Subject: Camera crawler for sewers and culverts

We make pipe survey equipment and sell it through dealers to drainage contractors. We need a tethered inspection crawler that carries a zoom camera and its own light, for about 120 sets a year. It will sell in the middle of the market. Cost matters, but a flooded machine costs our dealers more than a dearer part.

It has to pass through round pipes from 350 mm bore upward, and hold the camera on the pipe's centreline from 500 to 800 mm. One person with hand tools should adapt it to the pipe within ten minutes. From 600 mm bore it must clear stones 70 mm high under its belly. The operator must be able to look square at any point of the wall and follow a joint all round within 15 seconds. We want 10 m/min.

Crews lower it on a rope through a 600 mm manhole and set it down in a 1 m chamber, so keep it under 900 mm long and 25 kg. The lowering point must hold 700 N. When it is stuck, they haul it back by the cable with 1,500 N. A hand may lean on its top with 200 N.

It works in dirty water and grit, to IP68 at 5 m depth. It must haul 80 N of cable drag.

It plugs into our existing reel: 24 V, at most 130 W, with an emergency stop that cuts the supply. The cable is 50 m long, with two 1.5 mm² cores each way, a data pair and a video pair.

# The design

**1. What rules the size**

- The 350 mm pipe limits height and width together. The 500 to 800 mm range sets the camera's rise.
- The drive's worst case is turning on the spot. With 23 kg (225 N), a friction of 0.6 and half a wheelbase of 0.16 m, that takes 0.6 × 225 × 0.16 = 22 N m about the vertical. Cable drag asks for less.
- Driven into a blockage, the head feels at most the grip of the tyres: about 225 N at a friction of 1.

**2. Two wheel sizes on one hub**

Tracks would grip well, but their width is fixed and grit gets into them. Four driven wheels can change size. The large tyre is 230 × 64 and puts the belly 79 mm above the floor. That makes the crawler 353 mm wide, too much for the small pipe.

So a 147 mm wheel stays on each hub, inside the large one. The large wheel comes off with its hub extender behind one plug and one M6 screw, and the same screw then holds the hub. The width falls to 270 mm over the screw heads. Wheels that had to be unbolted from their rims would mean four bolts each.

**3. One motor a side**

Four motors would avoid a gear train, but they don't fit. A 40 W gearmotor is 143 mm long, and there are 234 mm between front and rear motor faces. Set across the body, one motor is longer than the 110 mm room.

Two motors therefore lie lengthwise, each turning a front axle through a 2:1 bevel pair. Five idlers carry the drive to the rear axle. An odd number makes both wheels turn the same way, and gears need no tensioner.

- Speed: 3,000 rpm / 92 / 2 = 16.3 rpm, or 11.8 m/min on the large tyre at 24 V. At full load 21 V arrive, which leaves 10.3 on a flat floor; a 108:1 gearhead would leave 8.8. In a round pipe the tyres roll on their 216 mm shoulders, which leaves 9.7.
- Torque: turning needs 22 N m / 0.288 m × 0.115 m = 8.8 N m a side; the drive is rated at 10.2, with a peak of 12.8.
- Gear teeth: 12.8 N m / 28.5 mm = 449 N, and 449 / (6 × 1.5 × 0.37) = 135 MPa in the idlers, which are the narrowest; quenched and tempered 42CrMo4 bears about 200, bent both ways. The bevel pinions see more, about 165 at 6.4 N m: their maker's rating has to be checked.
- Axle bearings: the whole weight on one wheel gives 225 × 82.5 / 19 = 980 N on the outer 6002 (static rating 2,850).

A relay shorts both motors when the supply goes, so the emergency stop also brakes.

**4. Lifting the camera without moving it forward**

A parallelogram with the same 12° to 44° swing would need 393 mm arms and would shift the head 102 mm fore and aft. A scissor shifts it 17 mm, keeps the beam level and raises it 191 mm.

A screw pulling the scissor's slider would need 4.6 N for each newton lifted at the bottom (376 / 81.5 mm per radian). A worm on the rear cross shaft works on a steadier lever. Its 4.8° lead angle holds the lift without power while its teeth's friction exceeds 0.078; if it creeps in a shaking trial, the lift motor needs a brake.

- Needed: about 5.4 kg × 9.81 × 0.376 m = 20 N m, plus 2 for the arms. Rated: 30 N m.
- With a hand on top: (200 + 53) × 0.376 = 95 N m, held by the locked worm. The thrust is 95 / 0.05 = 1.9 kN, or 108 MPa at a sector tooth's root; cast phosphor bronze yields near 140.

The arms are 6 and 5 mm aluminium plate, with acetal sliders and bushes that need no grease in dirty water.

**5. A head that looks everywhere**

Pan and tilt joints with end stops would force the operator to unwind at each joint. Endless roll plus a ±90° swivel reaches the whole wall. A twelve-way slip ring passes the wires.

| Axis | Needed | Given | Speed |
|---|---|---|---|
| Roll | 18 N × 5 mm = 0.09 N m, plus seal drag | 0.8 N m | 29°/s |
| Swivel | 6 N × 10 mm = 0.06 N m, plus seal drag | 0.4 N m | 25°/s |

The seals' drag is still to be measured under gas. A knock must not strip the small gearheads. The roll gear is therefore clamped between two plates and slips at 2 × 0.12 × 480 N × 10.3 mm = 1.2 N m. The swivel gearmotor has its own clutch. Six lamps sit in a ring round the neck, so they don't load roll or swivel; four smaller ones turn with the lens.

**6. Keeping water out**

Seals alone let water in as they wear. Body and beam are filled with dry gas to 0.8 bar. At 5 m the water presses with 0.5 bar, so a leak goes outward. Each axle has two lip seals back to back, one for the gas and one for the water. They run on hardened 420 steel, since grit in the lip would groove a soft shaft. Pressure sensors report a loss.

**7. Power, data and the tail**

The cable's loop is 100 m of 3 mm² copper, 0.58 ohm. It takes 3 V at 5.4 A, so of the reel's 130 W, 113 arrive at 21 V. The converters work down to 15 V. The tether socket's nine pins suffice for four power cores and both pairs; whether it fits the cable's present plug must be asked of the buyer. A hinged tail swings up for lowering, with the cores running through its hollow shaft. A cable climbs through the scissor to the beam, where a second board drives head and lamps.

**8. Making 120 a year**

Casting would need patterns and could leak through pores. The families are:

- Tub, lid, lift base, beam, fork: milled from 6061-T6 and anodised. Pocket corners are rounded for the cutter.
- Wheels, rims, hubs, neck, ring: turned 6061-T6, with the holes drilled afterwards.
- Arms: laser-cut plate, then countersunk; the inner ones are 7075-T6 and broached for splines.
- Axles, spindle, trunnions, cross shaft: turned 420, hardened and ground at the journals; the cross shaft is hardened out to its splines.
- Spur gears: hobbed. The worm sector is phosphor bronze, its teeth cut with ball mills.
- Gear shields: 0.8 mm sheet, cut and bent.
- Inner tyres: moulded NBR, bonded on.
- Bought: gearmotors, bevel pairs, foam-filled tyres, bearings, seals, cameras, slip ring, connectors, valves.

**9. Order of assembly and service**

1. Build each axle in its carrier, screw it to the tub, then fit the gears from inside.
2. Screw the motors to their bracket. Press each pinion bearing on by its inner ring, then into the bracket by its outer ring. Slide the unit into mesh.
3. Fit and wire the tail.
4. Build lift base, lid, main board and worm drive as one deck. Plug it in and screw it down.
5. Build the beam with board, rear camera, socket and ring light.
6. Join deck and beam with the arms.
7. Build the head, plug it in and lock it with one screw.
8. Fill with gas and test for leaks, then fit the wheels.

The head comes off as a unit. The roll motor comes out behind two screws once the neck is off.

**10. Check against the brief**

| Target | Verdict |
|---|---|
| 350 mm bore | Met: on small wheels the lowered ring's top is 273 mm up, which needs a 312 mm bore |
| Centred, 500–800 mm | Met: about 420 to 775 mm on small wheels; 555 to about 885 mm on large |
| Refit in ten minutes | To be tested |
| 70 mm stones | Met: 79 mm |
| Whole wall; joint in 15 s | Met: 360 / 29 = 12.4 s |
| 10 m/min | Missed on the large tyres in a round pipe: 11.1 at 24 V, but 9.7 at full load. A gearhead near 88:1 would give 10.1 and leave 9.8 N m; it isn't in the model yet. Missed on small wheels: 7.5 at 24 V, 6.6 at full load; would that satisfy the buyer? If not, they need a gearhead near 61:1. It would leave 6.8 N m, too little for the 8.8 of turning, so stronger motors that fit would have to be found; the model doesn't have them |
| 600 mm manhole | Met: 353 × 314 mm, diagonal 472 mm; about 540 when it hangs askew |
| Under 900 mm | Met: 795 mm, lift down and camera turned sideways; 870 mm across the corners, so it fits the 1 m chamber |
| Under 25 kg | To be weighed: design figure 20 kg, the sum of the pieces nearer 23 |
| 700 N lowering | Met: 700 / 36.6 mm² = 19 MPa in the M8 eye, held by 11 mm of wall; DIN 580 allows it 140 kg in line, 1,370 N |
| 1,500 N haul | Met: the socket is rated at 200 kg, 1,960 N, and its four M3 screws see 75 MPa of the 450 where A2-70 yields. One for 150 kg, perhaps cheaper, would miss by 2% |
| 200 N hand | To be tested, see below |
| IP68 at 5 m | To be tested |
| 80 N cable drag | Motors meet it (178 N rated); grip needs a friction of 0.41 at 20 kg, to be tested in slime |
| 130 W | Met by a limit in the controller: with all drives at their limits the crawler would take about 130 W, and the cable would lose another 24. The main board therefore caps the total at 130 / 24 = 5.4 A, holding back lift and head first |
| Cost | Not costed; quotes for 120 sets are needed first |

A weak spot I accept only after a trial:

- The lift's splines have only about 0.5 mm of straight flank. With the lift down and a hand on top they bear about 200 MPa, and that only if both arms share the load. One arm alone would bear 400, past the 276 MPa where 6061-T6 yields, and the beam could drop on fingers. The inner arms are therefore cut from 7075-T6, which yields near 500, and the cross shaft is hardened out to its splines. A trial with one arm carrying everything has to confirm it.

Weak spots I accept:

- In a 350 mm pipe the camera sits 41 mm above centre.
- The lowering eye is 44 mm off the middle, so the crawler hangs a little askew.
- The pinion's teeth hide its bearing's outer ring, so the second press needs a split collar.

I hold back the release for the trial with one arm, the faster gearhead and the bevel pinions' rating, and for the buyer's answer on the small wheels and the plug.

design.py (build123d, millimetres) builds the pieces and their assembly, and ends with product, the parts list, where each made piece names the folder of its shop programs. Its other words: bodies: what moves as one, the first standing still; joins: how the copies of a body hold; joints: a tree, each at 0 in the pose drawn; stops: copies that meet at the end of a range; loops: pins that close a linkage; couples: gears, screws, belts and cables; rolls: how it runs on the floor; cables: drawn only; order: each copy with the way it comes from, and how far; show: about six seconds of the product at work; along: threaded on before the wire is fixed; yearly: how many are made in a year; spec: the ratings, loads, sizes and flows of such a product; drives: what moves each axis; tools: tool points with their payload. Part 1 of 5:

FILE: design.py
"""Tethered four-wheel pipe inspection crawler with scissor lift, ring light and roll-and-swivel zoom camera.

It drives toward -y; +x is its left side.
"""
import math
from copy import deepcopy

from build123d import *


# ---------------------------------------------------------------- standards
UP, DOWN, LEFT, RIGHT, BACK, AHEAD = (0, 0, 1), (0, 0, -1), (1, 0, 0), (-1, 0, 0), (0, 1, 0), (0, -1, 0)
SIDES = (-1, 1)  # right, left
PITCH = {2: 0.4, 2.5: 0.45, 3: 0.5, 4: 0.7, 5: 0.8, 6: 1, 8: 1.25}  # ISO 261 coarse
CLEARANCE = {2: 2.4, 2.5: 2.9, 3: 3.4, 4: 4.5, 5: 5.5, 6: 6.6, 8: 9}  # ISO 273 medium
CAP_HEAD = {2: 3.8, 2.5: 4.5, 3: 5.5, 4: 7, 5: 8.5, 6: 10}  # ISO 4762
COUNTERBORE = {2: 4.2, 2.5: 5, 3: 6, 4: 7.5, 5: 10}
HEX_KEY = {2: 1.5, 2.5: 2, 3: 2.5, 4: 3, 5: 4, 6: 5}
SUNK_HEAD = 2.24  # ISO 10642: head over thread diameter
GROOVE = {1: (1.4, 0.75), 1.5: (2.1, 1.15), 2: (2.7, 1.55)}  # O-ring cord: width and depth of its groove
BEARINGS = {"6002": (15, 32, 9), "6802": (15, 24, 5), "6803": (17, 26, 5), "6804": (20, 32, 7), "6900": (10, 22, 6), "6904": (20, 37, 9), "7000": (10, 26, 8)}  # ISO 15
PRESSURE_ANGLE = 20
LEAD_IN = 0.5  # chamfer on spigots, seats and shaft ends
STEP_LEAD_IN = 0.9  # where an O-ring enters the next step of a bore
SLIP = 0.05  # comes off a shaft that slides or turns in its bore
TIGHT = 0.04  # goes on a pin that is pressed in
SQUEEZE = 0.2  # goes on a rubber seal, sleeve or plug that is pressed in
SEATS = {number: outside - 0.02 for number, (_, outside, _) in BEARINGS.items()}  # N7 bores that the bearings (C3 clearance) are pressed into
SEATS["6900"] = BEARINGS["6900"][1] - 0.01  # M6, ground: an idler's steel gives less than aluminium
JOURNALS = {number: bore + 0.01 for number, (bore, _, _) in BEARINGS.items()}  # k6, ground, that they are pressed on

# ---------------------------------------------------------------- wheels (z along the axle, from the middle of the body)
TYRE_D, TYRE_W, TYRE_X = 230, 64, 144
CROWN_D, SHOULDER_D, BULGE_D = 214, 201, 170
LUGS, LUG_W, LUG_SLANT, LUG_DROP, LUG_PHASE = 12, 11, 45, 7, 16
RIM_D, RIM_W, BEAD_D, BEAD_W, BEAD_STRETCH = 114, 48, 102, 30, 3  # 4 inch bead seat
RIM_SPLIT, RIM_WEB, RIM_DISH_D = 153, 4, 92
WHEEL_BOLT_PCD = 63
HUB_START, HUB_END, HUB_NOSE_D, HUB_BORE_D = 104, 163, 29, 24
HUB_SPIGOT_D, HUB_NECK_D, HUB_FLANGES = 42, 30, ((66, 107, 115), (78, 139, 149))  # diameter, from, to
HUB_SKIRT_BORE, HUB_SKIRT_L, EXTENDER_FOOT, EXTENDER_FOOT_D, EXTENDER_WEB = 38.2, 6, 5, 48, (128, 132)
DRIVE_PIN, DRIVE_PIN_PCD, HUB_WASHER_T = (5, 10), 38, 1.6
INNER_WHEEL_X, INNER_WHEEL_D, INNER_SEAT_D, INNER_TYRE_D, INNER_LIP, INNER_PCD = 82, 134, 126, 147, 2.5, 54
INNER_TYRE_W = 21

# ---------------------------------------------------------------- wheel drive, all
MODULE, AXLE_TEETH, IDLER_TEETH, BACKLASH = 1.5, 38, 35, 0.12
GEAR_X, GEAR_W, IDLER_X, IDLER_W, IDLER_LIP_D = 46.3, 7, 46.8, BEARINGS["6900"][2], 19
IDLER_PITCH = MODULE * IDLER_TEETH
IDLER_Y = [k * IDLER_PITCH for k in range(-2, 3)]
AXLE_Y = IDLER_Y[-1] + MODULE * (AXLE_TEETH + IDLER_TEETH) / 2
AXLE_Z = TYRE_D / 2
AXLE_D, SEAL_TRACK_D, AXLE_START, AXLE_END, AXLE_THREAD_L = 15, 18, 29.5, 127, 14
AXLE_BEARING_X, SPACER_L = (57, 76), 10
BEVEL_X, AXLE_GEAR_X = 33, 43  # where their bores begin
AXLE_SHIM, AXLE_GROOVE, AXLE_FLOAT = 0.3, (14.3, 1.1), 0.2  # DIN 988 and DIN 471 15; the inner bearing stands off the tub's lip
KEY_W, KEY_L, KEY_SINK, KEY_RISE = 5, 20, 3, 2.3  # DIN 6885 A 5x5
KEY_X = (45, 115)
CARRIER_D, CARRIER_FLANGE_D, CARRIER_FLANGE, CARRIER_END, CARRIER_PCD = 40, 60, 6, 101, 50
AXLE_SEAL = (18, 30, 7)  # DIN 3760
AXLE_SEAL_X = 94  # two stand back to back here: the inner keeps the gas in, the outer the water out
PIN_D, PIN_SEAT_D, PIN_START, PIN_CLIP_X = 10, 12, 44.3, 45.7
BEVEL_TEETH, PINION_TEETH, BEVEL_FACE = 36, 18, 8
MOTOR_X, MOTOR_Y, MOTOR_D, MOTOR_L = 21.5, -117, 42, 143
MOTOR_PILOT_D, MOTOR_PCD, MOTOR_SHAFT_D, MOTOR_SHAFT_L = 25, 35, 10, 21.5
MOTOR_KEY_W, MOTOR_KEY_L, MOTOR_KEY_SINK, MOTOR_KEY_RISE, MOTOR_KEY_Z = 3, 14, 1.8, 1.4, 13.5  # DIN 6885 A 3x3
BRACKET_T, BRACKET_W, BRACKET_TOP, FOOT_W, FOOT_FRONT, FOOT_TOP = 13.5, 88, 19, 52, -152, -18
MOTOR_SCREW_SEAT, PINION_HUB_L = 9, 9
PAD_W, PAD_REAR, PAD_TOP, FOOT_SCREW_Y = 34, -121, -23, (-146, -136)
RIB_FRONT, RIB_TOP, RIB_SCREWS = -139, -25, [(side * 40.5, -125) for side in SIDES]  # from wall to wall, under the bevel gears' mesh
SHIELD_X, SHIELD_T, SHIELD_BEND_R, SHIELD_ENDS, SHIELD_TOP, SHIELD_GAP, SHIELD_HOLE_D = 43.3, 0.8, 1, (-104, 230), 32.5, 0.5, 26  # between the gears and the leads
SHIELD_SEAT, SHIELD_FOOT, SHIELD_RELIEF = -27, (14, 14), 1.5
SHIELD_SCREWS = [(34, y) for y in (-1.5 * IDLER_PITCH, 1.5 * IDLER_PITCH, 208)]  # the gears go in between their bosses
CLIPS, CLIP_BORE, CLIP_T, CLIP_W, CLIP_REACH = SHIELD_SCREWS[1:], 6, 1, 8, 7  # hold the tether's leads on the floor

# ---------------------------------------------------------------- body (origin between the axles)
TUB_W, TUB_FRONT, TUB_REAR, TUB_BOTTOM, TUB_TOP = 132, -201, 250, -36, 38
WALL, FLOOR, ROOM_FRONT, ROOM_R = 11, 3, -194, 8.5
NOSE_W, NOSE_Y, NOSE_T, NOSE_CHAMFER = 108, -217, 12, 8
RELIEF_R, RELIEF_Z, NOSE_FACET = 90, -2, (18, 14, 7)
NOSE_SCREWS = [(side * 44.5, -4) for side in SIDES]
NOSE_SPIGOT, NOSE_SPIGOT_Z, NOSE_POCKET_DEPTH = (76, 28, 5), -18.5, 19
FLANK_POCKETS, FLANK_POCKET_DEPTH = {-21: (250, 20, 5), 18: (250, 14, 5)}, 8  # by their height
REAR_POCKET, REAR_POCKET_Y = (44, 56, 5), 218
LID_T, LID_GAP, LID_POCKET, LID_POCKET_DEPTH = 8, 0.3, (104, 428, 8.5), 5
LID_SCREW_X, LID_SCREW_Y = 62, [-186 + 42.5 * k for k in range(11)]
ROOM_W, ROOM_REAR = TUB_W - 2 * WALL, TUB_REAR - WALL
ROOM_Y, ROOM_L = (ROOM_FRONT + ROOM_REAR) / 2, ROOM_REAR - ROOM_FRONT
LID_SEAL = (ROOM_W + 5, ROOM_L + 5, ROOM_R + 2.5)
DECK_Z = AXLE_Z + TUB_TOP + LID_T
BOARD_T, MAIN_BOARD, MAIN_BOARD_Y, MAIN_BOARD_HOLES = 1.6, (86, 124), 76, (76, 114)  # it hangs under the lid
BOSS_D = 8
MAIN_PLUGS = {"right motor": (24, -40), "left motor": (-24, -40), "lift motor": (0, -20), "supply": (-30, 48), "signals": (-39, 22), "lift sensors": (22, 55), "lift cable": (37, 36)}  # on the board
BRIDGES = {name: (x - 5.6, y + 11) for name, (x, y) in MAIN_PLUGS.items() if "motor" in name}  # each motor's driver, by its plug
HEAT_PAD, HEAT_PAD_SHIFT = (18, 12, 0.8), 1.5  # a 1 mm gap pad, squeezed between board and lid
HEAT_PADS = [(BRIDGES[name][0] + HEAT_PAD_SHIFT, BRIDGES[name][1]) for name in ("right motor", "left motor")]
VALVE_AT, EYE_AT = (44, 20), (-44, 20)  # in the rear wall

# ---------------------------------------------------------------- lift
LIFT_Y, LIFT_Z = 205, 177  # the cross shaft
LOWER_LEG, UPPER_LEG = (163, 108), (168, 78)  # run and rise from pin to pin
LIFT_RANGE = (-21.5, 10.5)
CROSS_Y, CROSS_Z = LIFT_Y - LOWER_LEG[0], LIFT_Z + LOWER_LEG[1]
BEAM_Z, BEAM_PIVOT_Y = CROSS_Z + UPPER_LEG[1], CROSS_Y + UPPER_LEG[0]
LOW_SLIDER_Y, TOP_SLIDER_Y = CROSS_Y - LOWER_LEG[0], CROSS_Y - UPPER_LEG[0]
INNER_ARM_X, INNER_ARM_T, OUTER_ARM_X, OUTER_ARM_T = 47.5, 6, 56, 5
INNER_ARM = [(162, -108), (162, -74), (47, -5), (11, 17), (-105, 60), (-165, 87.5), (-172, 69), (-68, 24), (-64, 18.5), (-30, 5.5), (11, -19), (43, -35), (50, -35), (126, -78), (128, -99), (156, -118)]
OUTER_ARM = [(166, 90.5), (97, 69), (4, 16), (-16, -3), (-172, -96), (-172, -110), (-156, -116), (-62, -52), (-5, -18), (31, -1), (60, 15), (65, 30), (95, 49), (170, 65.5)]
CROSS_PIECE_AT, CROSS_PIECE_SLOPE, CROSS_PIECE, CROSS_PIECE_PITCH = (-48, 20.5), -21, (44, 10), 30
TIE_HOLE_AT, TIE_HOLE_D = (26, -13), 3
ROD_D, ROLLER_D, ROLLER_FLANGE, SLOT_W, RAIL_T = 8, 12, 1.8, 12.2, 10
CENTRE_BUSH_D, BUSH_TIGHT, BUSH_BORE = 10, 0.06, ROD_D + 0.1  # the acetal bushes close by what they are pressed
BASE_H, BASE_REAR, BASE_LEAN, RAIL_END = 28, 245, 6, 150
BASE_WINDOWS = ((-195, -30), (-21, 135))
RAIL_SLOT, RAIL_SEAM_Y = (-185, -60), -200.5
RAIL_SCREWS, RAIL_SINK = [(side * NOSE_W / 2, -196, BASE_H / 2 + end * 9.5) for side in SIDES for end in SIDES], 3.2
RECESS_W, RECESS_DEPTH, RECESS_FLOOR, BASE_SCREWS = 60, 12, 5.5, [(side * 22, -211) for side in SIDES]
LATCH_POCKET, RIB_NOTCH = (22, 18, 17), (24, 16)
HOUSING_W, HOUSING_H, HOUSING_L, SHELF_W, SHELF_Z, HEEL_H = 93, 32, 60, 84, 21, 8
SECTOR_ROOM, SECTOR_ROOM_H, LID_WINDOW, LID_WINDOW_Y = (40, 52, 4.5), 30, (40, 62, 4.5), LIFT_Y - 3
SHELF_POCKET, SHELF_POCKET_Y = (28, 21, 5.5), 163.5
BASE_SEAL, BASE_SEAL_Y = (78, 99, 9), 189.5
DECK_SCREWS = [(side * 16, 147) for side in SIDES]  # hold the lid up against the front of that seal
GUIDE_PIN_AT, GUIDE_PIN_L, GUIDE_PIN_SINK = (20, 158), 40, 12
GUARD_Y, GUARD_Z, GUARD_T, GUARD_SCREW_PITCH = -25, 22, 9, 24
GUARD = [(-20, -5), (20, -5), (20, 7), (9, 7), (9, 10.5), (-9, 10.5), (-9, 7), (-20, 7)]
ELBOW_X, ELBOW_W, ELBOW_L, ELBOW_H, ELBOW_ROOF, ELBOW_HEEL, ELBOW_AXIS = -29, 24, 36, 24, 12, 6, 11
ELBOW_WAY_Y, ELBOW_WAY_D, ELBOW_SCREWS = 13, 7, [(side * 6.5, 27) for side in SIDES]

# ---------------------------------------------------------------- lift drive, all
LIFT_MODULE, WHEEL_TEETH, WORM_D, WORM_L, WORM_BACKLASH = 2.5, 40, 30, 28, 0.2
WORM_LEAD = math.pi * LIFT_MODULE
WORM_DROP = (LIFT_MODULE * WHEEL_TEETH + WORM_D) / 2
WORM_SHOULDERS, WORM_CORES, WORM_SET_SCREW_Y = (-33, 23), (23, 14), -28  # ahead and behind
SECTOR_D, SECTOR_W, SECTOR_RIM_D, SECTOR_WEB, SECTOR_HUB_D, SECTOR_HUB_END = 108, 18, 84, 8, 27, 19.8
SECTOR_GAPS = [360 * k / WHEEL_TEETH for k in range(-4, 3)]  # backward from straight down; the sector ends in the first and the last
SECTOR_SET_SCREW = (45, 14.5)  # angle from the key, and place along the hub
SWITCH_R, SWITCH_ANGLES, SWITCH_GAP, SWITCH_L = 37, (-19, 12), 0.5, 25  # the web's edge leaves the first at the lowest pose, the second at the highest
SWITCH_AT = [(SWITCH_R * math.sin(math.radians(angle)), WORM_DROP - SWITCH_R * math.cos(math.radians(angle))) for angle in SWITCH_ANGLES]
SHAFT_D, SHAFT_BEARING_X, SHAFT_SEAL_X, SHAFT_KEY_X, SHAFT_KEY_L = 17, 35, 41, 5.4, 28
SPLINES, SPLINE_D, SPLINE_ROOT_D, SPLINE_W, SPLINE_TIP_R, SPLINE_PLAY = 12, 14.6, 11, 2.1, 0.2, 0.02  # the bearings and seals pass over them
BLOCK_W, BLOCK_REAR, BLOCK_FLOOR, BLOCK_FLANGE_W, BLOCK_FLANGE_T = 44, 33, 3, 64, 10
BLOCK_FRONT = WORM_SHOULDERS[0] - BEARINGS["6904"][2]
BLOCK_TOP = AXLE_Z + TUB_TOP + LID_POCKET_DEPTH - (LIFT_Z - WORM_DROP)
TROUGH_W, TROUGH_ENDS = 37, (21.5, 15.5)  # the heights of its front and rear walls, which the sector swings over
BLOCK_SCREWS = [(side * 27, y) for side in SIDES for y in (-32, 20)]
BLOCK_DOWELS = [(side * 27, -20) for side in SIDES]
LIFT_PLATE_T, LIFT_PLATE_RECESS, LIFT_PLATE_SCREWS = 6, 1, [(side * 17, end * 17) for side in SIDES for end in SIDES]
LIFT_MOTOR_D, LIFT_MOTOR_L, LIFT_MOTOR_PILOT_D, LIFT_MOTOR_PCD, LIFT_MOTOR_SHAFT_D, LIFT_MOTOR_SHAFT_L = 32, 88, 16, 26, 6, 25

# ---------------------------------------------------------------- beam (z from the level of its pins)
BEAM_W, BEAM_WAIST, BEAM_FRONT, BEAM_REAR, BEAM_POST = 104, 91, -175, 250, 14
BEAM_SKIRT, BEAM_BOTTOM, BEAM_LEDGE, BEAM_TOP = -15, 7, 27, 41
BEAM_SLOT, BEAM_SLOT_R, BRACKET_END, LUG_START, BEAM_APRON = (-161, -71), 3.2, -51, 196, 6
SEAM_Z, SEAM_W, SEAM_DEPTH = 13.5, 1.2, 0.4  # round the slide brackets
CORNER_SCREWS, CORNER_SINK = [(side * x, y) for side in SIDES for x, y in ((42.8, -55), (49.3, 245))], 4
BEAM_ROOM, BEAM_ROOM_Y, BEAM_FLOOR = (83, 396, 6), 38, 3
BEAM_SEAL = (BEAM_ROOM[0] + 4.6, BEAM_ROOM[1] + 4.6, BEAM_ROOM[2] + 2.3)
COVER_T, COVER_EDGE, HUMP_H, HUMP_RAMP, COVER_SEAT = 7, 2, 18, (-95, -70), 2.5
COVER_SCREWS = [(side * 48, y) for side in SIDES for y in (-167, *range(-113, 206, 106))]
COVER_SCREWS += [(side * 20, 244) for side in SIDES]
HUMP_NOTCH, HUMP_NOTCH_Z = (24, 6.4, 3.1), 8  # over the screws in the hump's flanks
COVER_RIBS, COVER_RIB_W = range(-60, 206, 53), 6
BEAM_BOARD, BEAM_BOARD_Y, BEAM_BOARD_Z, BEAM_BOARD_HOLES = (62, 160), -45, 15, (52, 150)
HEAD_PLUGS = {"lift cable": (-10, 73), "rear camera": (12, 73), "roll": (-14, -73), "camera": (2, -73), "ring light": (16, -73)}  # on the board
REAR_CAMERA_Z, BEAM_PLUG_AT, BEAM_WAY_Z = 25, (-25, 175), 24

# ---------------------------------------------------------------- head socket and ring light (z from the roll axis)
ROLL_Z = -4.5  # from the beam's pins
SOCKET_D, SOCKET_T, SOCKET_L, SOCKET_BORE_D, SOCKET_BORE_L, PLUG_D = 64, 20, 45, 40, 26, 16
SOCKET_TOP, LUG_BOTTOM, LUG_HALF = 75.5, 56, 30
SOCKET_SCREWS = [(side * 37, z) for side in SIDES for z in (21.5, 38.5)]
SOCKET_WAY, SOCKET_WAY_Z, SOCKET_WAY_DEPTH, SOCKET_RISER_Y = (16, 43, 7.9), 16.5, 12, -7
SOCKET_SEAL = (SOCKET_WAY[0] + 4.4, SOCKET_WAY[1] + 4.4, SOCKET_WAY[2] + 2.2)
SOCKET_MOUTH_D, SOCKET_MOUTH_L, LOCK_SCREW_DEPTH = 42, 10, 6  # the O-rings pass the lock screw's hole without touching
HEAD_KEY_R, HEAD_KEY_SINK, PIN_L = 15, 6, 16  # the key enters 9 mm before the head is home, and so before the contacts
PLUG_FLANGE_D, PLUG_FLANGE_T, PEG_R, PEG_D = 23.5, 1, 10.3, 2.5  # set the inserts' depth and angle
SOCKET_FLAT_Z, SOCKET_FLAT_L = -29, 30  # room to overrun the lowest pose
SOCKET_POCKET, SOCKET_POCKET_AT, SOCKET_POCKET_DEPTH = (16, 60, 4.5), (21, 24), 15
RING_MOUNT_Z, RING_MOUNT_X, RING_MOUNT_SEAL = 65.5, 17, (46, 13, 6)
RING_D, RING_BORE, RING_BACK_T, RING_FACE_T, RING_EDGE_R = 180, 108, 7, 11, 5
RING_CHANNEL, RING_SEALS = (124, 162), (118, 165)
RING_BOARD, RING_FLOOR, RING_WAY_D, RING_WAY_Z = (125, 161), 4, 5.2, 64.5
RING_LAMP_PCD, RING_LAMP_D, RING_OUTER_PCD, RING_INNER_PCD, RING_HEAD_SINK = 141, 20, 173, 113, 3.5
RING_LENS, LAMP_LENS = (15.8, 7.5), (9.8, 8.2)  # diameter and height

# ---------------------------------------------------------------- neck and roll drive (z ahead from the socket's mouth)
NECK_D, NECK_L, NECK_BORE, NECK_FLOOR, NECK_SPIGOT_L = 58, 70, 52, 3, 25
NECK_SEAL_Z, NECK_SCREW_Z, NECK_SCREW_ANGLES = (-14, -20), 65.5, (60, 180, 300)
NECK_MOUTH_D, NECK_MOUTH_Z = 53.5, 63  # the O-ring passes the screws' holes without touching
INDEX_PIN_Z, INDEX_PIN_OUT, INDEX_PIN_L = 35, 12, 20  # it points down when the key is in line
NECK_ROOM_D, INDEX_BOSS_X, INDEX_BOSS_END = 51.6, -17, 41  # the pin's hole ends blind in this boss
LEAD_ROOM_D, LEAD_ROOM_Z, LEAD_WAY_D, LEAD_WAY_R, LEAD_WAY_ANGLE, LEAD_WAY_END = 24, -8, 8, 12.7, -45, -15  # for leads and gas, past the rear bush
PLUG_PLATE_D, PLUG_PLATE_T, PLUG_PLATE_SCREWS, INSERT_L = 36, 2.5, [(0, side * 15) for side in SIDES], 7
ROLL_NOSE_D, FORK_Z = 50, 83
ROLL_START, ROLL_PLATE_D, ROLL_PLATE_BORE, ROLL_PLATE_Z, ROLL_PLATE_T, ROLL_SEAL_GROOVE_Z = 56, 46, 26, 55.5, 7, 59.5
ROLL_PLATE_SCREWS = [(-4, side * 19.5) for side in SIDES]
ROLL_BEARING_Z, ROLL_LIP_D, ROLL_SEAL_Z, ROLL_SEAL = 69, 29, 77.5, (22, 32, 5)
ROLL_BEARING_END = ROLL_BEARING_Z + BEARINGS["6804"][2]
SNAP_RING, SNAP_GROOVE_W = (28.6, 33.2, 1.2), 1.3  # bore, outside and thickness as fitted
REAR_BUSH, SPINDLE_START, SPINDLE_SHANK_Z, SPINDLE_SHANK_D, SPINDLE_BORE = (12, 15, 8), -4, 5, 13.5, 6  # the spindle's second bearing, in the neck's floor
VENT_D, VENT_Z = 2, 20  # lets the gas past the slip ring into fork and camera
ROLL_MODULE, ROLL_TEETH, ROLL_PINION_TEETH, ROLL_GEAR_W, ROLL_GEAR_BORE = 0.5, 53, 17, 5, 17
ROLL_GEAR_SEAT_D = ROLL_GEAR_BORE - 0.03  # ground
CLUTCH_D, CLUTCH_T, CLUTCH_FLATS, CLUTCH_PLAY = 24, 1, 15.5, 0.2  # a plate on each side of the gear
DISC_SPRING, DISC_SPRING_FREE, DISC_SPRING_FITTED = (CLUTCH_D, 17.3, 0.6), 1.35, 0.9  # 480 N: the greased gear slips at 1.2 N m
ROLL_GEAR_Z = ROLL_BEARING_Z - CLUTCH_T - ROLL_GEAR_W
CLUTCH_Z = ROLL_GEAR_Z - CLUTCH_T - DISC_SPRING_FITTED  # the nut stops on this shoulder
ROLL_PINION_Z, ROLL_PINION_W, ROLL_PINION_HUB_D, ROLL_PINION_HUB_L = 62.7, 6, 6, 5.5
ROLL_PINION_BORE, ROLL_PINION_FLAT, PINION_ROOM_D, PINION_BUSH_D = 3.04, 1.02, 10.5, 7.5
ROLL_MOTOR_X = ROLL_MODULE * (ROLL_TEETH + ROLL_PINION_TEETH) / 2
ROLL_NUT_D, ROLL_NUT_OUTSIDE, ROLL_NUT_T, ROLL_NUT_SLOT = 15, 25, 5, (4, 2)  # DIN 981 KM2
HOME_X, HOME_Z = -16, 52.5
SLIP_RING_D, SLIP_RING_L, SLIP_RING_SCREW_Z, STEM_D, STEM_OUT = 8.5, 18, 9, 4, 7  # in the spindle's rear end
SPINDLE_FLANGE_D, SPINDLE_FLANGE_T, SPINDLE_SCREWS = 56, 4, [(side * 22, end * 8) for side in SIDES for end in SIDES]
HEAD_MOTOR_D, HEAD_MOTOR_PILOT_D = 16, 6
ROLL_MOTOR_L, ROLL_GEARHEAD_L, ROLL_MOTOR_SCREW_PITCH = 52, 26, 13  # four stages, motor and encoder

# ---------------------------------------------------------------- fork (origin on its back) and camera (origin on the swivel axis)
ROLL, SWIVEL, SWIVEL_RANGE = -7, -24, 90
FORK_W, FORK_H, FORK_FACET, FORK_L, FORK_BASE, FORK_GAP = 100, 92, 29, 130, 32, 55
FORK_TIP_W, FORK_TIP_START, FORK_TIP_SLOPE, FORK_NOTCH_W, FORK_NOTCH_Z = 44, 107, 15, 38, 34
FORK_CHEEK, FORK_HOLLOW = 18, (61, FORK_GAP, 10.2)  # the cheeks slope up to the camera at 45 degrees
FORK_SEAT_Z, FORK_POCKET_Z, FORK_POCKET, FORK_POCKET_Y = 40, 36, (35, 98, 9), -58.5
FORK_SEAL = (FORK_POCKET[0] + 4, FORK_POCKET[1] + 4, FORK_POCKET[2] + 2)
FORK_SCREWS = [(side * 23.2, y) for side in SIDES for y in (-14, -101)]
SWIVEL_Y, SWIVEL_MOTOR_AT, SWIVEL_MOTOR_Z = -90, (8.5, -18.9), 33
SWIVEL_PLATE_SCREWS, BELT_TAKE_UP, MOTOR_ROOM_Z = [(-6, end * 4.2) for end in SIDES], 0.7, 26  # the motor slides so far each way
SWIVEL_MOTOR_L, SWIVEL_GEARHEAD_L, SWIVEL_MOTOR_SCREW_PITCH = 62, 37, 11  # slip clutch, four stages and motor
MOTOR_ROOM, CONNECTOR, CONNECTOR_X, CONNECTOR_Z = (FORK_POCKET[0], 18, 8.9), (9, 4.5, 10), -4.1, -30
CONNECTOR_Y = SWIVEL_MOTOR_AT[1] + (MOTOR_ROOM[1] - CONNECTOR[1]) / 2
TRUNNION_SEAL, TRUNNION_BEARING_Z, TRUNNION_Z, TRUNNION_SCREW_X, TRUNNION_BORE = (15, 21, 3), 31, 23.5, 5, 5
BELT_PITCH, BELT_W, BELT_T, PULLEY_TEETH, MOTOR_PULLEY_TEETH, PULLEY_Z = 2, 4, 0.6, 40, 16, 37  # GT2
PULLEY_D, MOTOR_PULLEY_D = (n * BELT_PITCH / math.pi - 0.5 for n in (PULLEY_TEETH, MOTOR_PULLEY_TEETH))
MAGNET_RING_T, MAGNET_RING_SINK = 3, 2.1  # its screws' heads lie below its face, clear of the wires
STOP_R, STOP_SEAL = 17, (3.6, 7.5, 1)
CAMERA_D, CAMERA_H, CAMERA_SPLIT, CAMERA_FACE = 94, 53, 11, 18
BEZEL_W, BEZEL_T, BEZEL_SINK, LENS_D, GLASS_D, GLASS_T = 51, 4, 2, 37, 43, 2
GLASS_PLAY = 0.1  # the window rests on its O-ring, never on metal from both sides
BEZEL_SCREWS = [(side * 18, end * 18) for side in SIDES for end in SIDES]
LAMP_X, LAMP_Z, LAMP_D = 33.5, 10, 12.5
CAMERA_ROOM_D, CAMERA_ROOM_Y, MODULE_LEDGE_Y, MODULE_SCREW_X = 39, 36, 10, 22.5
LAMP_BOARD, LAMP_BOARD_X, LAMP_FLOOR_Y, CAMERA_SEAL = (12, 27), 33, -6, (86.4, 48, 20)

# ---------------------------------------------------------------- tail (origin on its hinge), all
TAIL_Z, TAIL_REACH, TAIL_W, TAIL_H, KNUCKLE_W, KNUCKLE_H, KNUCKLE_L = -11, 25, 72, 36, 32, 28, 44
TAIL_SHAFT_D, TAIL_SHAFT_END, TAIL_WAY_X, TAIL_WAY_D, TAIL_SEAL_X, TAIL_SET_SCREW_X = 16, 24, 29, 6, (-7.3, 10, 20), -13
TAIL_STEPS = ((20, -10.5), (18, 6))  # diameter and end: each O-ring touches only the bore that it seals in
TAIL_BORE, TAIL_GROMMET_D, POWER_D, POWER_Z, SIGNAL_D, SIGNAL_Z = 9, 7.8, 2, -0.8, 2, 1.75  # the way of the tether's cores
TAIL_SCREWS = [(side * 9, end * 11) for side in SIDES for end in SIDES]
TAIL_ROOM, TAIL_ROOM_Y, TAIL_SEAL = (23, 17, 8.4), -3, (27.4, 21.4, 10.6)
TETHER_SPIGOT_D, TETHER_ROOM_L, TETHER_FLANGE_T, TETHER_SEAL, TETHER_SCREWS = 18, 28, 4, 21, [(side * 12, end * 10) for side in SIDES for end in SIDES]
TAIL_COVER_T, TAIL_COVER_SCREWS = 3, [(y, side * z) for y, z in ((-20, 13), (9, 11.5)) for side in SIDES]


# ================================================================ features that many pieces share
def facing(point, out, x_dir=None):
    """The place at a point whose z points along out."""
    return Plane(point, x_dir=x_dir, z_dir=out).location


def at(points, out):
    return Locations(*[facing(point, out) for point in points])


def ring_of(pcd, count, start=0):
    return [(pcd / 2 * math.cos(math.radians(start + 360 * k / count)), pcd / 2 * math.sin(math.radians(start + 360 * k / count))) for k in range(count)]


def grid_of(width, length, y=0):
    return [(side * width / 2, y + end * length / 2) for side in SIDES for end in SIDES]


def half_section(*corners):
    """A turned piece's section from its corners: (diameter, z), with a third number for a chamfer or, negative, a radius."""
    with BuildSketch(Plane.XZ) as section:
        Polygon(*[(d / 2, z) for d, z, *_ in corners], align=None)
        for d, z, *edge in corners:
            if edge:
                corner = section.vertices().sort_by_distance((d / 2, z, 0))[0]
                chamfer(corner, edge[0]) if edge[0] > 0 else fillet(corner, -edge[0])
    return section.sketch


def gland(d, z, cord=1.5):
    """Corners of an O-ring groove in a spigot of diameter d, in rising z."""
    width, depth = GROOVE[cord]
    root = round(d, 0) - 2 * depth
    return (d, z - width / 2), (root, z - width / 2), (root, z + width / 2), (d, z + width / 2)


def tap_holes(points, out, size, engaged):
    """Blind threads for screws that go in by engaged."""
    with at(points, out):
        Hole(size / 2, engaged + 1.6 * PITCH[size])
        Hole((size - PITCH[size]) / 2, engaged + 3.2 * PITCH[size])


def plain_holes(points, out, d, depth):
    with at(points, out):
        Hole(d / 2, depth)


def cap_holes(points, out, size, sink, depth):
    with at(points, out):
        CounterBoreHole(CLEARANCE[size] / 2, COUNTERBORE[size] / 2, sink, depth)


def sunk_holes(points, out, size, depth):
    with at(points, out):
        CounterSinkHole(CLEARANCE[size] / 2, SUNK_HEAD * size / 2, depth, 90)


def seats(points, out, d, depth, lead=0.4):
    """Bores with a lead-in."""
    with at(points, out):
        Hole(d / 2, depth)
        Cone(d / 2, d / 2 + lead, lead, align=(Align.CENTER, Align.CENTER, Align.MAX), mode=Mode.SUBTRACT)


def pocket(plane, shape, depth):
    """A pocket of (width, length, corner radius), sunk into the face that the plane lies on."""
    with BuildSketch(plane) as outline:
        RectangleRounded(*shape)
    extrude(outline.sketch, -depth, mode=Mode.SUBTRACT)


def seal_groove(plane, loop, cord=1.5):
    """A face groove along a loop of (width, length, corner radius), or for the O-ring of that bore."""
    width, depth = GROOVE[cord]
    with BuildSketch(plane) as groove:
        if isinstance(loop, tuple):
            RectangleRounded(loop[0] + width, loop[1] + width, loop[2] + width / 2)
            RectangleRounded(loop[0] - width, loop[1] - width, loop[2] - width / 2, mode=Mode.SUBTRACT)
        else:
            Circle((loop + cord + width) / 2)
            Circle((loop + cord - width) / 2, mode=Mode.SUBTRACT)
    extrude(groove.sketch, -depth, mode=Mode.SUBTRACT)


def level(z, x=0, y=0, out=UP):
    return Plane((x, y, z), x_dir=LEFT, z_dir=out)


def across(y, x=0, z=0, out=AHEAD):
    """A plane across the robot; seen from ahead its sketch has x to the right and z up."""
    return Plane((x, y, z), x_dir=LEFT, z_dir=out)


def flank(x, y=0, z=0, out=LEFT):
    """A plane along the robot; seen from its left the sketch has y to the right and z up."""
    return Plane((x, y, z), x_dir=BACK, z_dir=out)


def span(x0, x1, y0, y1):
    """A rectangle between its edges, in the sketch at hand."""
    with Locations(((x0 + x1) / 2, (y0 + y1) / 2)):
        Rectangle(abs(x1 - x0), abs(y1 - y0))


def corner_at(x, y):
    """That corner of the sketch at hand."""
    return vertices().sort_by_distance((x, y, 0))[0]


def both_ways(half):
    """An outline from its half at positive x."""
    return [*half, *[(-x, y) for x, y in reversed(half)]]


def keyway(bore, z0, z1, width=KEY_W, rise=KEY_RISE, side=1):
    with BuildSketch(level(z0)) as way:
        span(0, side * (bore / 2 + rise), -width / 2, width / 2)
    extrude(way.sketch, z1 - z0, mode=Mode.SUBTRACT)


def keyseat(d, z, width=KEY_W, length=KEY_L, sink=KEY_SINK, side=1):
    with BuildSketch(flank(side * d / 2, z=z, out=(side, 0, 0))) as seat:
        SlotOverall(length, width, rotation=90)
    extrude(seat.sketch, -sink, mode=Mode.SUBTRACT)


def spline_outline(play=0):
    """The section of the cross shaft's ends: straight flanks, round roots and rounded tips."""
    with BuildSketch() as section:
        Circle((SPLINE_D - play) / 2)
        with PolarLocations(SPLINE_ROOT_D / 2 + SPLINE_W, SPLINES):
            SlotOverall(2 * SPLINE_W + play, SPLINE_W + play, mode=Mode.SUBTRACT)
        fillet([v for v in vertices() if math.hypot(v.X, v.Y) > SPLINE_D / 2 - 0.1 and v.Y], SPLINE_TIP_R)
    return section.sketch


def involute(module, teeth, backlash):
    """Radius and half angle of a tooth from its root to its tip."""
    alpha, pitch_r = math.radians(PRESSURE_ANGLE), module * teeth / 2
    base_r, root_r, tip_r = pitch_r * math.cos(alpha), pitch_r - 1.25 * module, pitch_r + module
    rolled = lambda angle: math.tan(angle) - angle
    half = lambda r: (math.pi * module - backlash) / (4 * pitch_r) + rolled(alpha) - rolled(math.acos(min(base_r / r, 1)))
    return [(r, half(r)) for r in (root_r + (tip_r - root_r) * k / 4 for k in range(5))]


def gear_outline(module, teeth, backlash=BACKLASH):
    """Involute teeth, the first along +x."""
    tooth, step = involute(module, teeth, backlash), 2 * math.pi / teeth
    point = lambda r, angle: (r * math.cos(angle), r * math.sin(angle))
    (root_r, root_half), (tip_r, tip_half) = tooth[0], tooth[-1]
    edges = []
    for middle in (k * step for k in range(teeth)):
        edges += [Edge.make_spline([Vector(point(r, middle + way * half)) for r, half in tooth]) for way in SIDES]
        edges.append(Edge.make_three_point_arc(*[point(tip_r, middle + way * tip_half) for way in (-1, 0, 1)]))
        edges.append(Edge.make_three_point_arc(*[point(root_r, middle + angle) for angle in (root_half, step / 2, step - root_half)]))
    return Face(Wire(edges))


# ================================================================ body
def make_tub():
    half, floor = TUB_W / 2, TUB_BOTTOM + FLOOR
    with BuildPart() as tub:
        with BuildSketch(level(TUB_BOTTOM)):
            Polygon(*both_ways([(NOSE_W / 2, NOSE_Y), (NOSE_W / 2, TUB_FRONT), (half, TUB_FRONT), (half, TUB_REAR)]), align=None)
            fillet([v for v in vertices() if v.Y == TUB_REAR], 4)
            fillet([v for v in vertices() if v.Y == TUB_FRONT and abs(v.X) < half], 8.5)
        extrude(amount=TUB_TOP + LID_T - TUB_BOTTOM)
        with BuildSketch(level(TUB_TOP)):  # the lid lies behind the nose
            span(-half, half, NOSE_Y, TUB_REAR)
            with Locations((0, (NOSE_Y + TUB_FRONT) / 2)):
                Rectangle(NOSE_W, TUB_FRONT - NOSE_Y, mode=Mode.SUBTRACT)
        extrude(amount=LID_T, mode=Mode.SUBTRACT)
        pocket(level(TUB_TOP, y=ROOM_Y), (ROOM_W, ROOM_L, ROOM_R), TUB_TOP - floor)
        seal_groove(level(TUB_TOP, y=ROOM_Y), LID_SEAL, 2)
        with BuildSketch(level(floor)):  # the rib takes the wheel drive's reaction to both walls
            span(-ROOM_W / 2 - 1, ROOM_W / 2 + 1, RIB_FRONT - ROOM_R - 10, PAD_REAR + ROOM_R + 10)
            for front, rear in ((ROOM_FRONT, RIB_FRONT), (PAD_REAR, ROOM_REAR)):
                with Locations((0, (front + rear) / 2)):
                    RectangleRounded(ROOM_W, rear - front, ROOM_R, mode=Mode.SUBTRACT)
            span(-PAD_W / 2, PAD_W / 2, FOOT_FRONT, RIB_FRONT)
            for y, r in ((FOOT_FRONT, 4), (RIB_FRONT, ROOM_R)):
                fillet([corner_at(side * PAD_W / 2, y) for side in SIDES], r)
        extrude(amount=RIB_TOP - floor)
        with BuildSketch(level(RIB_TOP)):  # the pad guides the motor bracket
            span(-PAD_W / 2, PAD_W / 2, FOOT_FRONT, PAD_REAR)
            fillet(vertices(), 4)
        extrude(amount=PAD_TOP - RIB_TOP)
        tap_holes([(0, y, PAD_TOP) for y in FOOT_SCREW_Y], UP, 5, 7)
        tap_holes([(x, y, RIB_TOP) for x, y in RIB_SCREWS], UP, 4, 6)
        with BuildSketch(level(floor)):  # bosses for the gear shields
            with Locations(*both_ways(SHIELD_SCREWS)):
                Circle(BOSS_D / 2)
        extrude(amount=SHIELD_SEAT - floor)
        tap_holes([(x, y, SHIELD_SEAT) for x, y in both_ways(SHIELD_SCREWS)], UP, 3, 5.2)
        tap_holes([(side * LID_SCREW_X, y, TUB_TOP) for side in SIDES for y in LID_SCREW_Y], UP, 4, 8)
        tap_holes([(x, y, TUB_TOP + LID_T) for x, y in BASE_SCREWS], UP, 4, 8.5)
        for side in SIDES:
            out, axles = (side, 0, 0), [(side * half, end * AXLE_Y, 0) for end in SIDES]
            seats(axles, out, CARRIER_D, half - AXLE_BEARING_X[0] + AXLE_FLOAT)
            plain_holes(axles, out, 28, WALL)  # the lip backs the inner bearing
            tap_holes([(x, y + u, v) for x, y, _ in axles for u, v in ring_of(CARRIER_PCD, 4, 45)], out, 4, 6)
            seats([(side * half, y, 0) for y in IDLER_Y], out, PIN_SEAT_D, WALL)
            for z, shape in FLANK_POCKETS.items():
                pocket(flank(side * half, z=z, out=out), shape, FLANK_POCKET_DEPTH)
            pocket(flank(side * half, REAR_POCKET_Y, -3, out), REAR_POCKET, FLANK_POCKET_DEPTH)
        pocket(across(NOSE_Y, z=NOSE_SPIGOT_Z), NOSE_SPIGOT, NOSE_POCKET_DEPTH)
        tap_holes([(x, NOSE_Y, z) for x, z in NOSE_SCREWS], AHEAD, 5, 9.5)
        tap_holes([(x, TUB_REAR, TAIL_Z + z) for x, z in TAIL_SCREWS], BACK, 4, 5.5)
        plain_holes([(TAIL_WAY_X, TUB_REAR, TAIL_Z)], BACK, TAIL_GROMMET_D, WALL)
        plain_holes([(VALVE_AT[0], TUB_REAR, VALVE_AT[1]), (EYE_AT[0], TUB_REAR, EYE_AT[1])], BACK, 8, WALL + 1)  # M8
    return tub.part


def make_nose_plate():
    """Origin on the tub's front, at the height of the axles. The hollow clears the lowered ring light."""
    half, (facet_x, facet_z, facet_y) = NOSE_W / 2, NOSE_FACET
    with BuildPart() as plate:
        with BuildSketch(across(0)):
            span(-half, half, TUB_BOTTOM, RELIEF_Z + RELIEF_R / 2)
            with Locations((0, RELIEF_Z + RELIEF_R)):
                Circle(RELIEF_R, mode=Mode.SUBTRACT)
        extrude(amount=NOSE_T)
        for side in SIDES:
            edge = half - NOSE_CHAMFER
            split(bisect_by=Plane((side * edge, -NOSE_T, 0), z_dir=(-side, 1, 0)))
            split(bisect_by=Plane((side * edge, -NOSE_T, TUB_BOTTOM + facet_z), z_dir=(-side / facet_x, 1 / facet_y, 1 / facet_z)))
        with BuildSketch(across(0, z=NOSE_SPIGOT_Z)):
            RectangleRounded(NOSE_SPIGOT[0] - 0.2, NOSE_SPIGOT[1] - 0.2, NOSE_SPIGOT[2])
        extrude(amount=-2)
        cap_holes([(x, -NOSE_T, z) for x, z in NOSE_SCREWS], AHEAD, 5, 5.5, NOSE_T)
    return plate.part


def make_lid():
    half = TUB_W / 2
    with BuildPart() as lid:
        with BuildSketch():
            span(-half, half, TUB_FRONT + LID_GAP, TUB_REAR)
            fillet(vertices(), 4)
        extrude(amount=LID_T)
        pocket(level(0, y=ROOM_Y + 2, out=DOWN), LID_POCKET, LID_POCKET_DEPTH)
        with BuildSketch():  # bosses for the main board
            with Locations(*grid_of(*MAIN_BOARD_HOLES, MAIN_BOARD_Y)):
                Circle(BOSS_D / 2)
        extrude(amount=LID_POCKET_DEPTH)
        tap_holes([(x, y, 0) for x, y in grid_of(*MAIN_BOARD_HOLES, MAIN_BOARD_Y)], DOWN, 3, 4.4)
        with BuildSketch(level(HEAT_PAD[2])):  # these take the heat of the wheels' bridges
            with Locations(*[(-x, MAIN_BOARD_Y + y) for x, y in HEAT_PADS]):
                RectangleRounded(*HEAT_PAD[:2], 2)
        extrude(amount=LID_POCKET_DEPTH - HEAT_PAD[2])
        pocket(level(LID_T, y=LID_WINDOW_Y), LID_WINDOW, LID_T)
        plain_holes([(side * LID_SCREW_X, y, LID_T) for side in SIDES for y in LID_SCREW_Y], UP, CLEARANCE[4], LID_T)
        plain_holes([(x, LIFT_Y + y, LID_T) for x, y in BLOCK_SCREWS], UP, CLEARANCE[4], LID_T)
        plain_holes([(x, y, LID_T) for x, y in DECK_SCREWS], UP, CLEARANCE[4], LID_T)
        plain_holes([(x, LIFT_Y + y, LID_T) for x, y in BLOCK_DOWELS], UP, 4.2, LID_T)
        plain_holes([(ELBOW_X, BASE_WINDOWS[1][1] + ELBOW_WAY_Y, LID_T)], UP, ELBOW_WAY_D, LID_T)
    return lid.part


# ================================================================ wheel drive
def make_motor_bracket():
    """Origin on the gearboxes' faces, between their shafts. Each pinion has a bearing of its own in it, and both its ends are screwed to the tub's rib."""
    foot_front, pad_rear = FOOT_FRONT - MOTOR_Y, PAD_REAR - MOTOR_Y
    with BuildPart() as bracket:
        with BuildSketch(across(0)):
            span(-BRACKET_W / 2, BRACKET_W / 2, RIB_TOP, BRACKET_TOP)
        extrude(amount=BRACKET_T)
        with BuildSketch(across(0)):
            span(-FOOT_W / 2, FOOT_W / 2, RIB_TOP, FOOT_TOP)
        extrude(amount=-foot_front)
        with BuildSketch(level(PAD_TOP)):  # slides ahead on the tub's pad, up to this end
            span(-PAD_W / 2 - SLIP, PAD_W / 2 + SLIP, foot_front - 10, pad_rear)
            fillet(vertices(), 3.5)
        extrude(amount=RIB_TOP - PAD_TOP, mode=Mode.SUBTRACT)
        plain_holes([(0, y - MOTOR_Y, FOOT_TOP) for y in FOOT_SCREW_Y], UP, CLEARANCE[5], FOOT_TOP - PAD_TOP)
        plain_holes([(x, y - MOTOR_Y, BRACKET_TOP) for x, y in RIB_SCREWS], UP, CLEARANCE[4], BRACKET_TOP - RIB_TOP)
        seats([(side * MOTOR_X, 0, 0) for side in SIDES], BACK, MOTOR_PILOT_D, BRACKET_T)
        seats([(side * MOTOR_X, -BRACKET_T, 0) for side in SIDES], AHEAD, SEATS["6803"], BEARINGS["6803"][2], 0.3)
        with at([(side * MOTOR_X + u, -BRACKET_T, v) for side in SIDES for u, v in ring_of(MOTOR_PCD, 4, 45)], AHEAD):
            CounterBoreHole(CLEARANCE[4] / 2, (CAP_HEAD[4] + 0.3) / 2, BRACKET_T - MOTOR_SCREW_SEAT, BRACKET_T)
    return bracket.part


def make_left_gear_shield():
    """Shuts a gear train in against the wall. Origin between the axles."""
    t, r, (front, rear), (length, width) = SHIELD_T, SHIELD_BEND_R, SHIELD_ENDS, SHIELD_FOOT
    inside, outside, bottom, wall = SHIELD_X, SHIELD_X + t, TUB_BOTTOM + FLOOR + SHIELD_GAP, ROOM_W / 2 - SHIELD_GAP
    with BuildPart() as shield:
        with BuildSketch(across(rear)):  # sheet and roof
            Polygon((inside, bottom), (outside, bottom), (outside, SHIELD_TOP - t), (wall, SHIELD_TOP - t), (wall, SHIELD_TOP), (inside, SHIELD_TOP), align=None)
            fillet(corner_at(outside, SHIELD_TOP - t), r)
            fillet(corner_at(inside, SHIELD_TOP), r + t)
        extrude(amount=rear - front)
        for x, y in SHIELD_SCREWS:
            with BuildSketch(flank(inside)):
                span(y - width / 2 - SHIELD_RELIEF, y + width / 2 + SHIELD_RELIEF, bottom, SHIELD_SEAT + 2 * (r + t))
            extrude(amount=t, mode=Mode.SUBTRACT)
            with BuildSketch(across(y + width / 2)):  # a foot, folded in
                Polygon((outside, SHIELD_SEAT), (outside, 0), (inside, 0), (inside, SHIELD_SEAT + t), (outside - length, SHIELD_SEAT + t), (outside - length, SHIELD_SEAT), align=None)
                fillet(corner_at(inside, SHIELD_SEAT + t), r)
                fillet(corner_at(outside, SHIELD_SEAT), r + t)
            extrude(amount=width)
            plain_holes([(x, y, SHIELD_SEAT + t)], UP, CLEARANCE[3], t)
        plain_holes([(outside, AXLE_Y, 0)], LEFT, SHIELD_HOLE_D, t)
    return shield.part


def make_right_gear_shield():
    with BuildPart() as shield:
        add(make_left_gear_shield().mirror(Plane.YZ))
    return shield.part

def make_carrier():
    """Origin on the tub's flank."""
    start, end = AXLE_BEARING_X[0] - TUB_W / 2, CARRIER_END - TUB_W / 2
    shoulder, seal = AXLE_BEARING_X[1] + BEARINGS["6002"][2] - TUB_W / 2, AXLE_SEAL_X - AXLE_SEAL[2] - TUB_W / 2
    bore, spigot = SEATS["6002"], CARRIER_D - SLIP
    with BuildPart() as carrier:
        revolve(half_section((bore, start, LEAD_IN), (spigot, start, LEAD_IN), *gland(spigot, start / 2), (spigot, 0), (CARRIER_FLANGE_D, 0, 0.3), (CARRIER_FLANGE_D, CARRIER_FLANGE, 1),
                             (CARRIER_D, CARRIER_FLANGE), (CARRIER_D - 3, end, 1), (AXLE_SEAL[1], end, LEAD_IN), (AXLE_SEAL[1], seal), (27, seal), (27, shoulder), (bore, shoulder)), Axis.Z)
        plain_holes([(x, y, CARRIER_FLANGE) for x, y in ring_of(CARRIER_PCD, 4, 45)], UP, CLEARANCE[4], CARRIER_FLANGE)
    return carrier.part


def make_axle():
    """Origin on the shoulder that the outer bearing stops on."""
    shoulder = AXLE_BEARING_X[1] + BEARINGS["6002"][2]
    start, clip, hub, end = (x - shoulder for x in (AXLE_START, BEVEL_X - AXLE_SHIM, HUB_START, AXLE_END))
    groove, width = AXLE_GROOVE
    gears, free, journal = AXLE_BEARING_X[0] - shoulder - 1, AXLE_D - 0.03, JOURNALS["6002"]
    with BuildPart() as axle:
        revolve(half_section((0, start), (free, start, LEAD_IN), (free, clip - width), (groove, clip - width), (groove, clip), (free, clip), (free, gears), (journal, gears + 0.5), (journal, 0),
                             (SEAL_TRACK_D, 0, LEAD_IN), (SEAL_TRACK_D, hub, 0.3), (free, hub), (free, end, LEAD_IN), (0, end)), Axis.Z)
        for x in KEY_X:
            keyseat(AXLE_D, x - shoulder)
        tap_holes([(0, 0, end)], UP, 6, AXLE_THREAD_L)  # without the extender the same screw goes in this far
    return axle.part


def sleeve(bore, outside, length, edge=0.3):
    with BuildPart() as ring:
        revolve(half_section((bore, 0, edge), (outside, 0, edge), (outside, length, edge), (bore, length, edge)), Axis.Z)
    return ring.part


def make_bearing_spacer():
    return sleeve(AXLE_D + 0.1, 20, SPACER_L)


def make_gear_spacer():
    """Stands on the rear axles where the front ones carry a bevel gear."""
    with BuildPart() as spacer:
        add(sleeve(AXLE_D, 24, AXLE_GEAR_X - BEVEL_X))
        keyway(AXLE_D, 0, AXLE_GEAR_X - BEVEL_X)
    return spacer.part


def make_axle_gear():
    start, end = AXLE_GEAR_X - GEAR_X, AXLE_BEARING_X[0] - GEAR_X
    with BuildPart() as gear:
        extrude(gear_outline(MODULE, AXLE_TEETH), GEAR_W, dir=UP)
        revolve(half_section((0, start), (24, start, LEAD_IN), (24, end - 2), (20, end), (0, end)), Axis.Z)
        plain_holes([(0, 0, end)], UP, AXLE_D, end - start)
        seats([(0, 0, end)], UP, AXLE_D, 1)
        seats([(0, 0, start)], DOWN, AXLE_D, 1)
        keyway(AXLE_D, start, end)
        plain_holes([(x, y, GEAR_W) for x, y in ring_of(37, 8, 22.5)], UP, 9, GEAR_W)
    return gear.part


def make_idler_gear():
    with BuildPart() as gear:
        extrude(gear_outline(MODULE, IDLER_TEETH), IDLER_W, dir=UP)
        revolve(half_section((0, 0), (26, 0), (26, IDLER_W + 1, 0.3), (0, IDLER_W + 1)), Axis.Z)
        seats([(0, 0, 0)], DOWN, SEATS["6900"], IDLER_W)
        plain_holes([(0, 0, 0)], DOWN, IDLER_LIP_D, IDLER_W + 1)
        plain_holes([(x, y, IDLER_W) for x, y in ring_of(35, 10)], UP, 8, IDLER_W)
    return gear.part


def make_idler_pin():
    """Origin on the tub's flank."""
    start, clip, shoulder = (x - TUB_W / 2 for x in (PIN_START, PIN_CLIP_X, IDLER_X + IDLER_W))
    journal, seat = PIN_D - 0.02, PIN_SEAT_D + TIGHT
    with BuildPart() as pin:
        revolve(half_section((0, start), (journal, start, 0.4), (journal, clip), (8, clip), (8, clip + 1.05), (journal, clip + 1.05), (journal, shoulder), (seat, shoulder, 0.3),  # DIN 6799 8
                             *gland(seat, -3), (seat, 0), (16, 0), (16, 2, LEAD_IN), (0, 2)), Axis.Z)
    return pin.part


# ================================================================ wheels
def make_hub():
    """Origin on the axle's shoulder. It carries the inner wheel, and its skirt keeps grit off the axle's seals."""
    d, start, end = HUB_FLANGES[0]
    start, end, tip = (x - HUB_START for x in (start, end, AXLE_END + 0.5))
    spigot, nose = HUB_SPIGOT_D - 0.1, HUB_BORE_D - SLIP
    with BuildPart() as hub:
        revolve(half_section((AXLE_D, 0, 0.3), (HUB_SKIRT_BORE, 0), (HUB_SKIRT_BORE, -HUB_SKIRT_L, 0.3), (spigot, -HUB_SKIRT_L, LEAD_IN), (spigot, start), (d, start, LEAD_IN), (d, end, LEAD_IN),
                             (nose, end), (nose, tip, LEAD_IN), (AXLE_D, tip)), Axis.Z)
        keyway(AXLE_D, 0, tip)
        plain_holes([(x, y, end) for x, y in ring_of(INNER_PCD, 4)], UP, 5, end - start)  # M5
        plain_holes([(x, y, end) for x, y in ring_of(DRIVE_PIN_PCD, 2, 45)], UP, DRIVE_PIN[0] - 0.02, DRIVE_PIN[1] - EXTENDER_FOOT + 0.5)
    return hub.part


def make_hub_extender():
    """Origin on the hub's flange. It stays bolted in the large wheel: with the plug and the axle screw out, both draw off the hub's pins as one."""
    (_, _, origin), (large, start, face) = HUB_FLANGES
    start, face, end, web, seat = (x - origin for x in (start, face, HUB_END, *EXTENDER_WEB))
    nose = HUB_NOSE_D - 0.1
    with BuildPart() as extender:
        revolve(half_section((HUB_BORE_D, 0, LEAD_IN), (EXTENDER_FOOT_D, 0, LEAD_IN), (EXTENDER_FOOT_D, EXTENDER_FOOT), (HUB_NECK_D, EXTENDER_FOOT), (HUB_NECK_D, start), (large, start), (large, face, LEAD_IN),
                             (nose, face), (nose, end, LEAD_IN), (HUB_BORE_D, end, LEAD_IN), (HUB_BORE_D, seat), (CLEARANCE[6], seat), (CLEARANCE[6], web), (HUB_BORE_D, web)), Axis.Z)
        seats([(x, y, 0) for x, y in ring_of(DRIVE_PIN_PCD, 4, 45)], DOWN, DRIVE_PIN[0] + 0.1, EXTENDER_FOOT)
        plain_holes([(x, y, face) for x, y in ring_of(INNER_PCD, 4, 45)], UP, 20, face - start)  # saves weight
        plain_holes([(x, y, face) for x, y in ring_of(WHEEL_BOLT_PCD, 4)], UP, 8, face - start)  # M8
    return extender.part


def make_inner_wheel():
    """The wheel for small pipes; it stays on under the large one. Origin on its lip."""
    web, end = HUB_START - INNER_WHEEL_X, HUB_FLANGES[0][1] - INNER_WHEEL_X
    with BuildPart() as wheel:
        revolve(half_section((INNER_WHEEL_D - 6, 0), (INNER_WHEEL_D, 0, LEAD_IN), (INNER_WHEEL_D, INNER_LIP), (INNER_SEAT_D - 0.1, INNER_LIP), (INNER_SEAT_D - 0.1, end, 1.5),
                             (HUB_SPIGOT_D, end, LEAD_IN), (HUB_SPIGOT_D, web), (INNER_SEAT_D - 11, web, -2), (INNER_SEAT_D - 5, 4)), Axis.Z)
        plain_holes([(x, y, end) for x, y in ring_of(INNER_PCD, 4)], UP, CLEARANCE[5], end - web)
    return wheel.part


def make_inner_tyre():
    with BuildPart() as tyre:
        revolve(half_section((INNER_SEAT_D, 0), (INNER_TYRE_D, 0, -4), (INNER_TYRE_D, INNER_TYRE_W, -4), (INNER_SEAT_D, INNER_TYRE_W)), Axis.Z)
    return tyre.part


def make_inner_rim():
    """Origin on the joint between the halves."""
    middle = TYRE_X - RIM_SPLIT
    edge, bead = middle - RIM_W / 2, middle - BEAD_W / 2
    with BuildPart() as rim:
        revolve(half_section((RIM_D - 3, edge), (RIM_D, edge), (RIM_D, edge + 1.5), (BEAD_D, bead), (BEAD_D, 0, LEAD_IN), (HUB_NOSE_D, 0), (HUB_NOSE_D, -RIM_WEB, LEAD_IN),
                             (BEAD_D - 5, -RIM_WEB, -2), (BEAD_D - 5, bead - 0.5)), Axis.Z)
        plain_holes([(x, y, 0) for x, y in ring_of(WHEEL_BOLT_PCD, 4)], UP, CLEARANCE[8], RIM_WEB)
        plain_holes([(x, y, 0) for x, y in ring_of(WHEEL_BOLT_PCD, 4, 45)], UP, 22, RIM_WEB)  # saves weight
    return rim.part


def make_outer_rim():
    """Origin on the joint between the halves."""
    middle = TYRE_X - RIM_SPLIT
    edge, bead = middle + RIM_W / 2, middle + BEAD_W / 2
    with BuildPart() as rim:
        revolve(half_section((HUB_NOSE_D, 0, LEAD_IN), (BEAD_D, 0, LEAD_IN), (BEAD_D, bead), (RIM_D, edge - 1.5), (RIM_D, edge), (RIM_D - 3, edge), (RIM_DISH_D, RIM_WEB, -2), (HUB_NOSE_D, RIM_WEB)), Axis.Z)
        plain_holes([(x, y, RIM_WEB) for x, y in ring_of(WHEEL_BOLT_PCD, 4)], UP, CLEARANCE[8], RIM_WEB)
    return rim.part
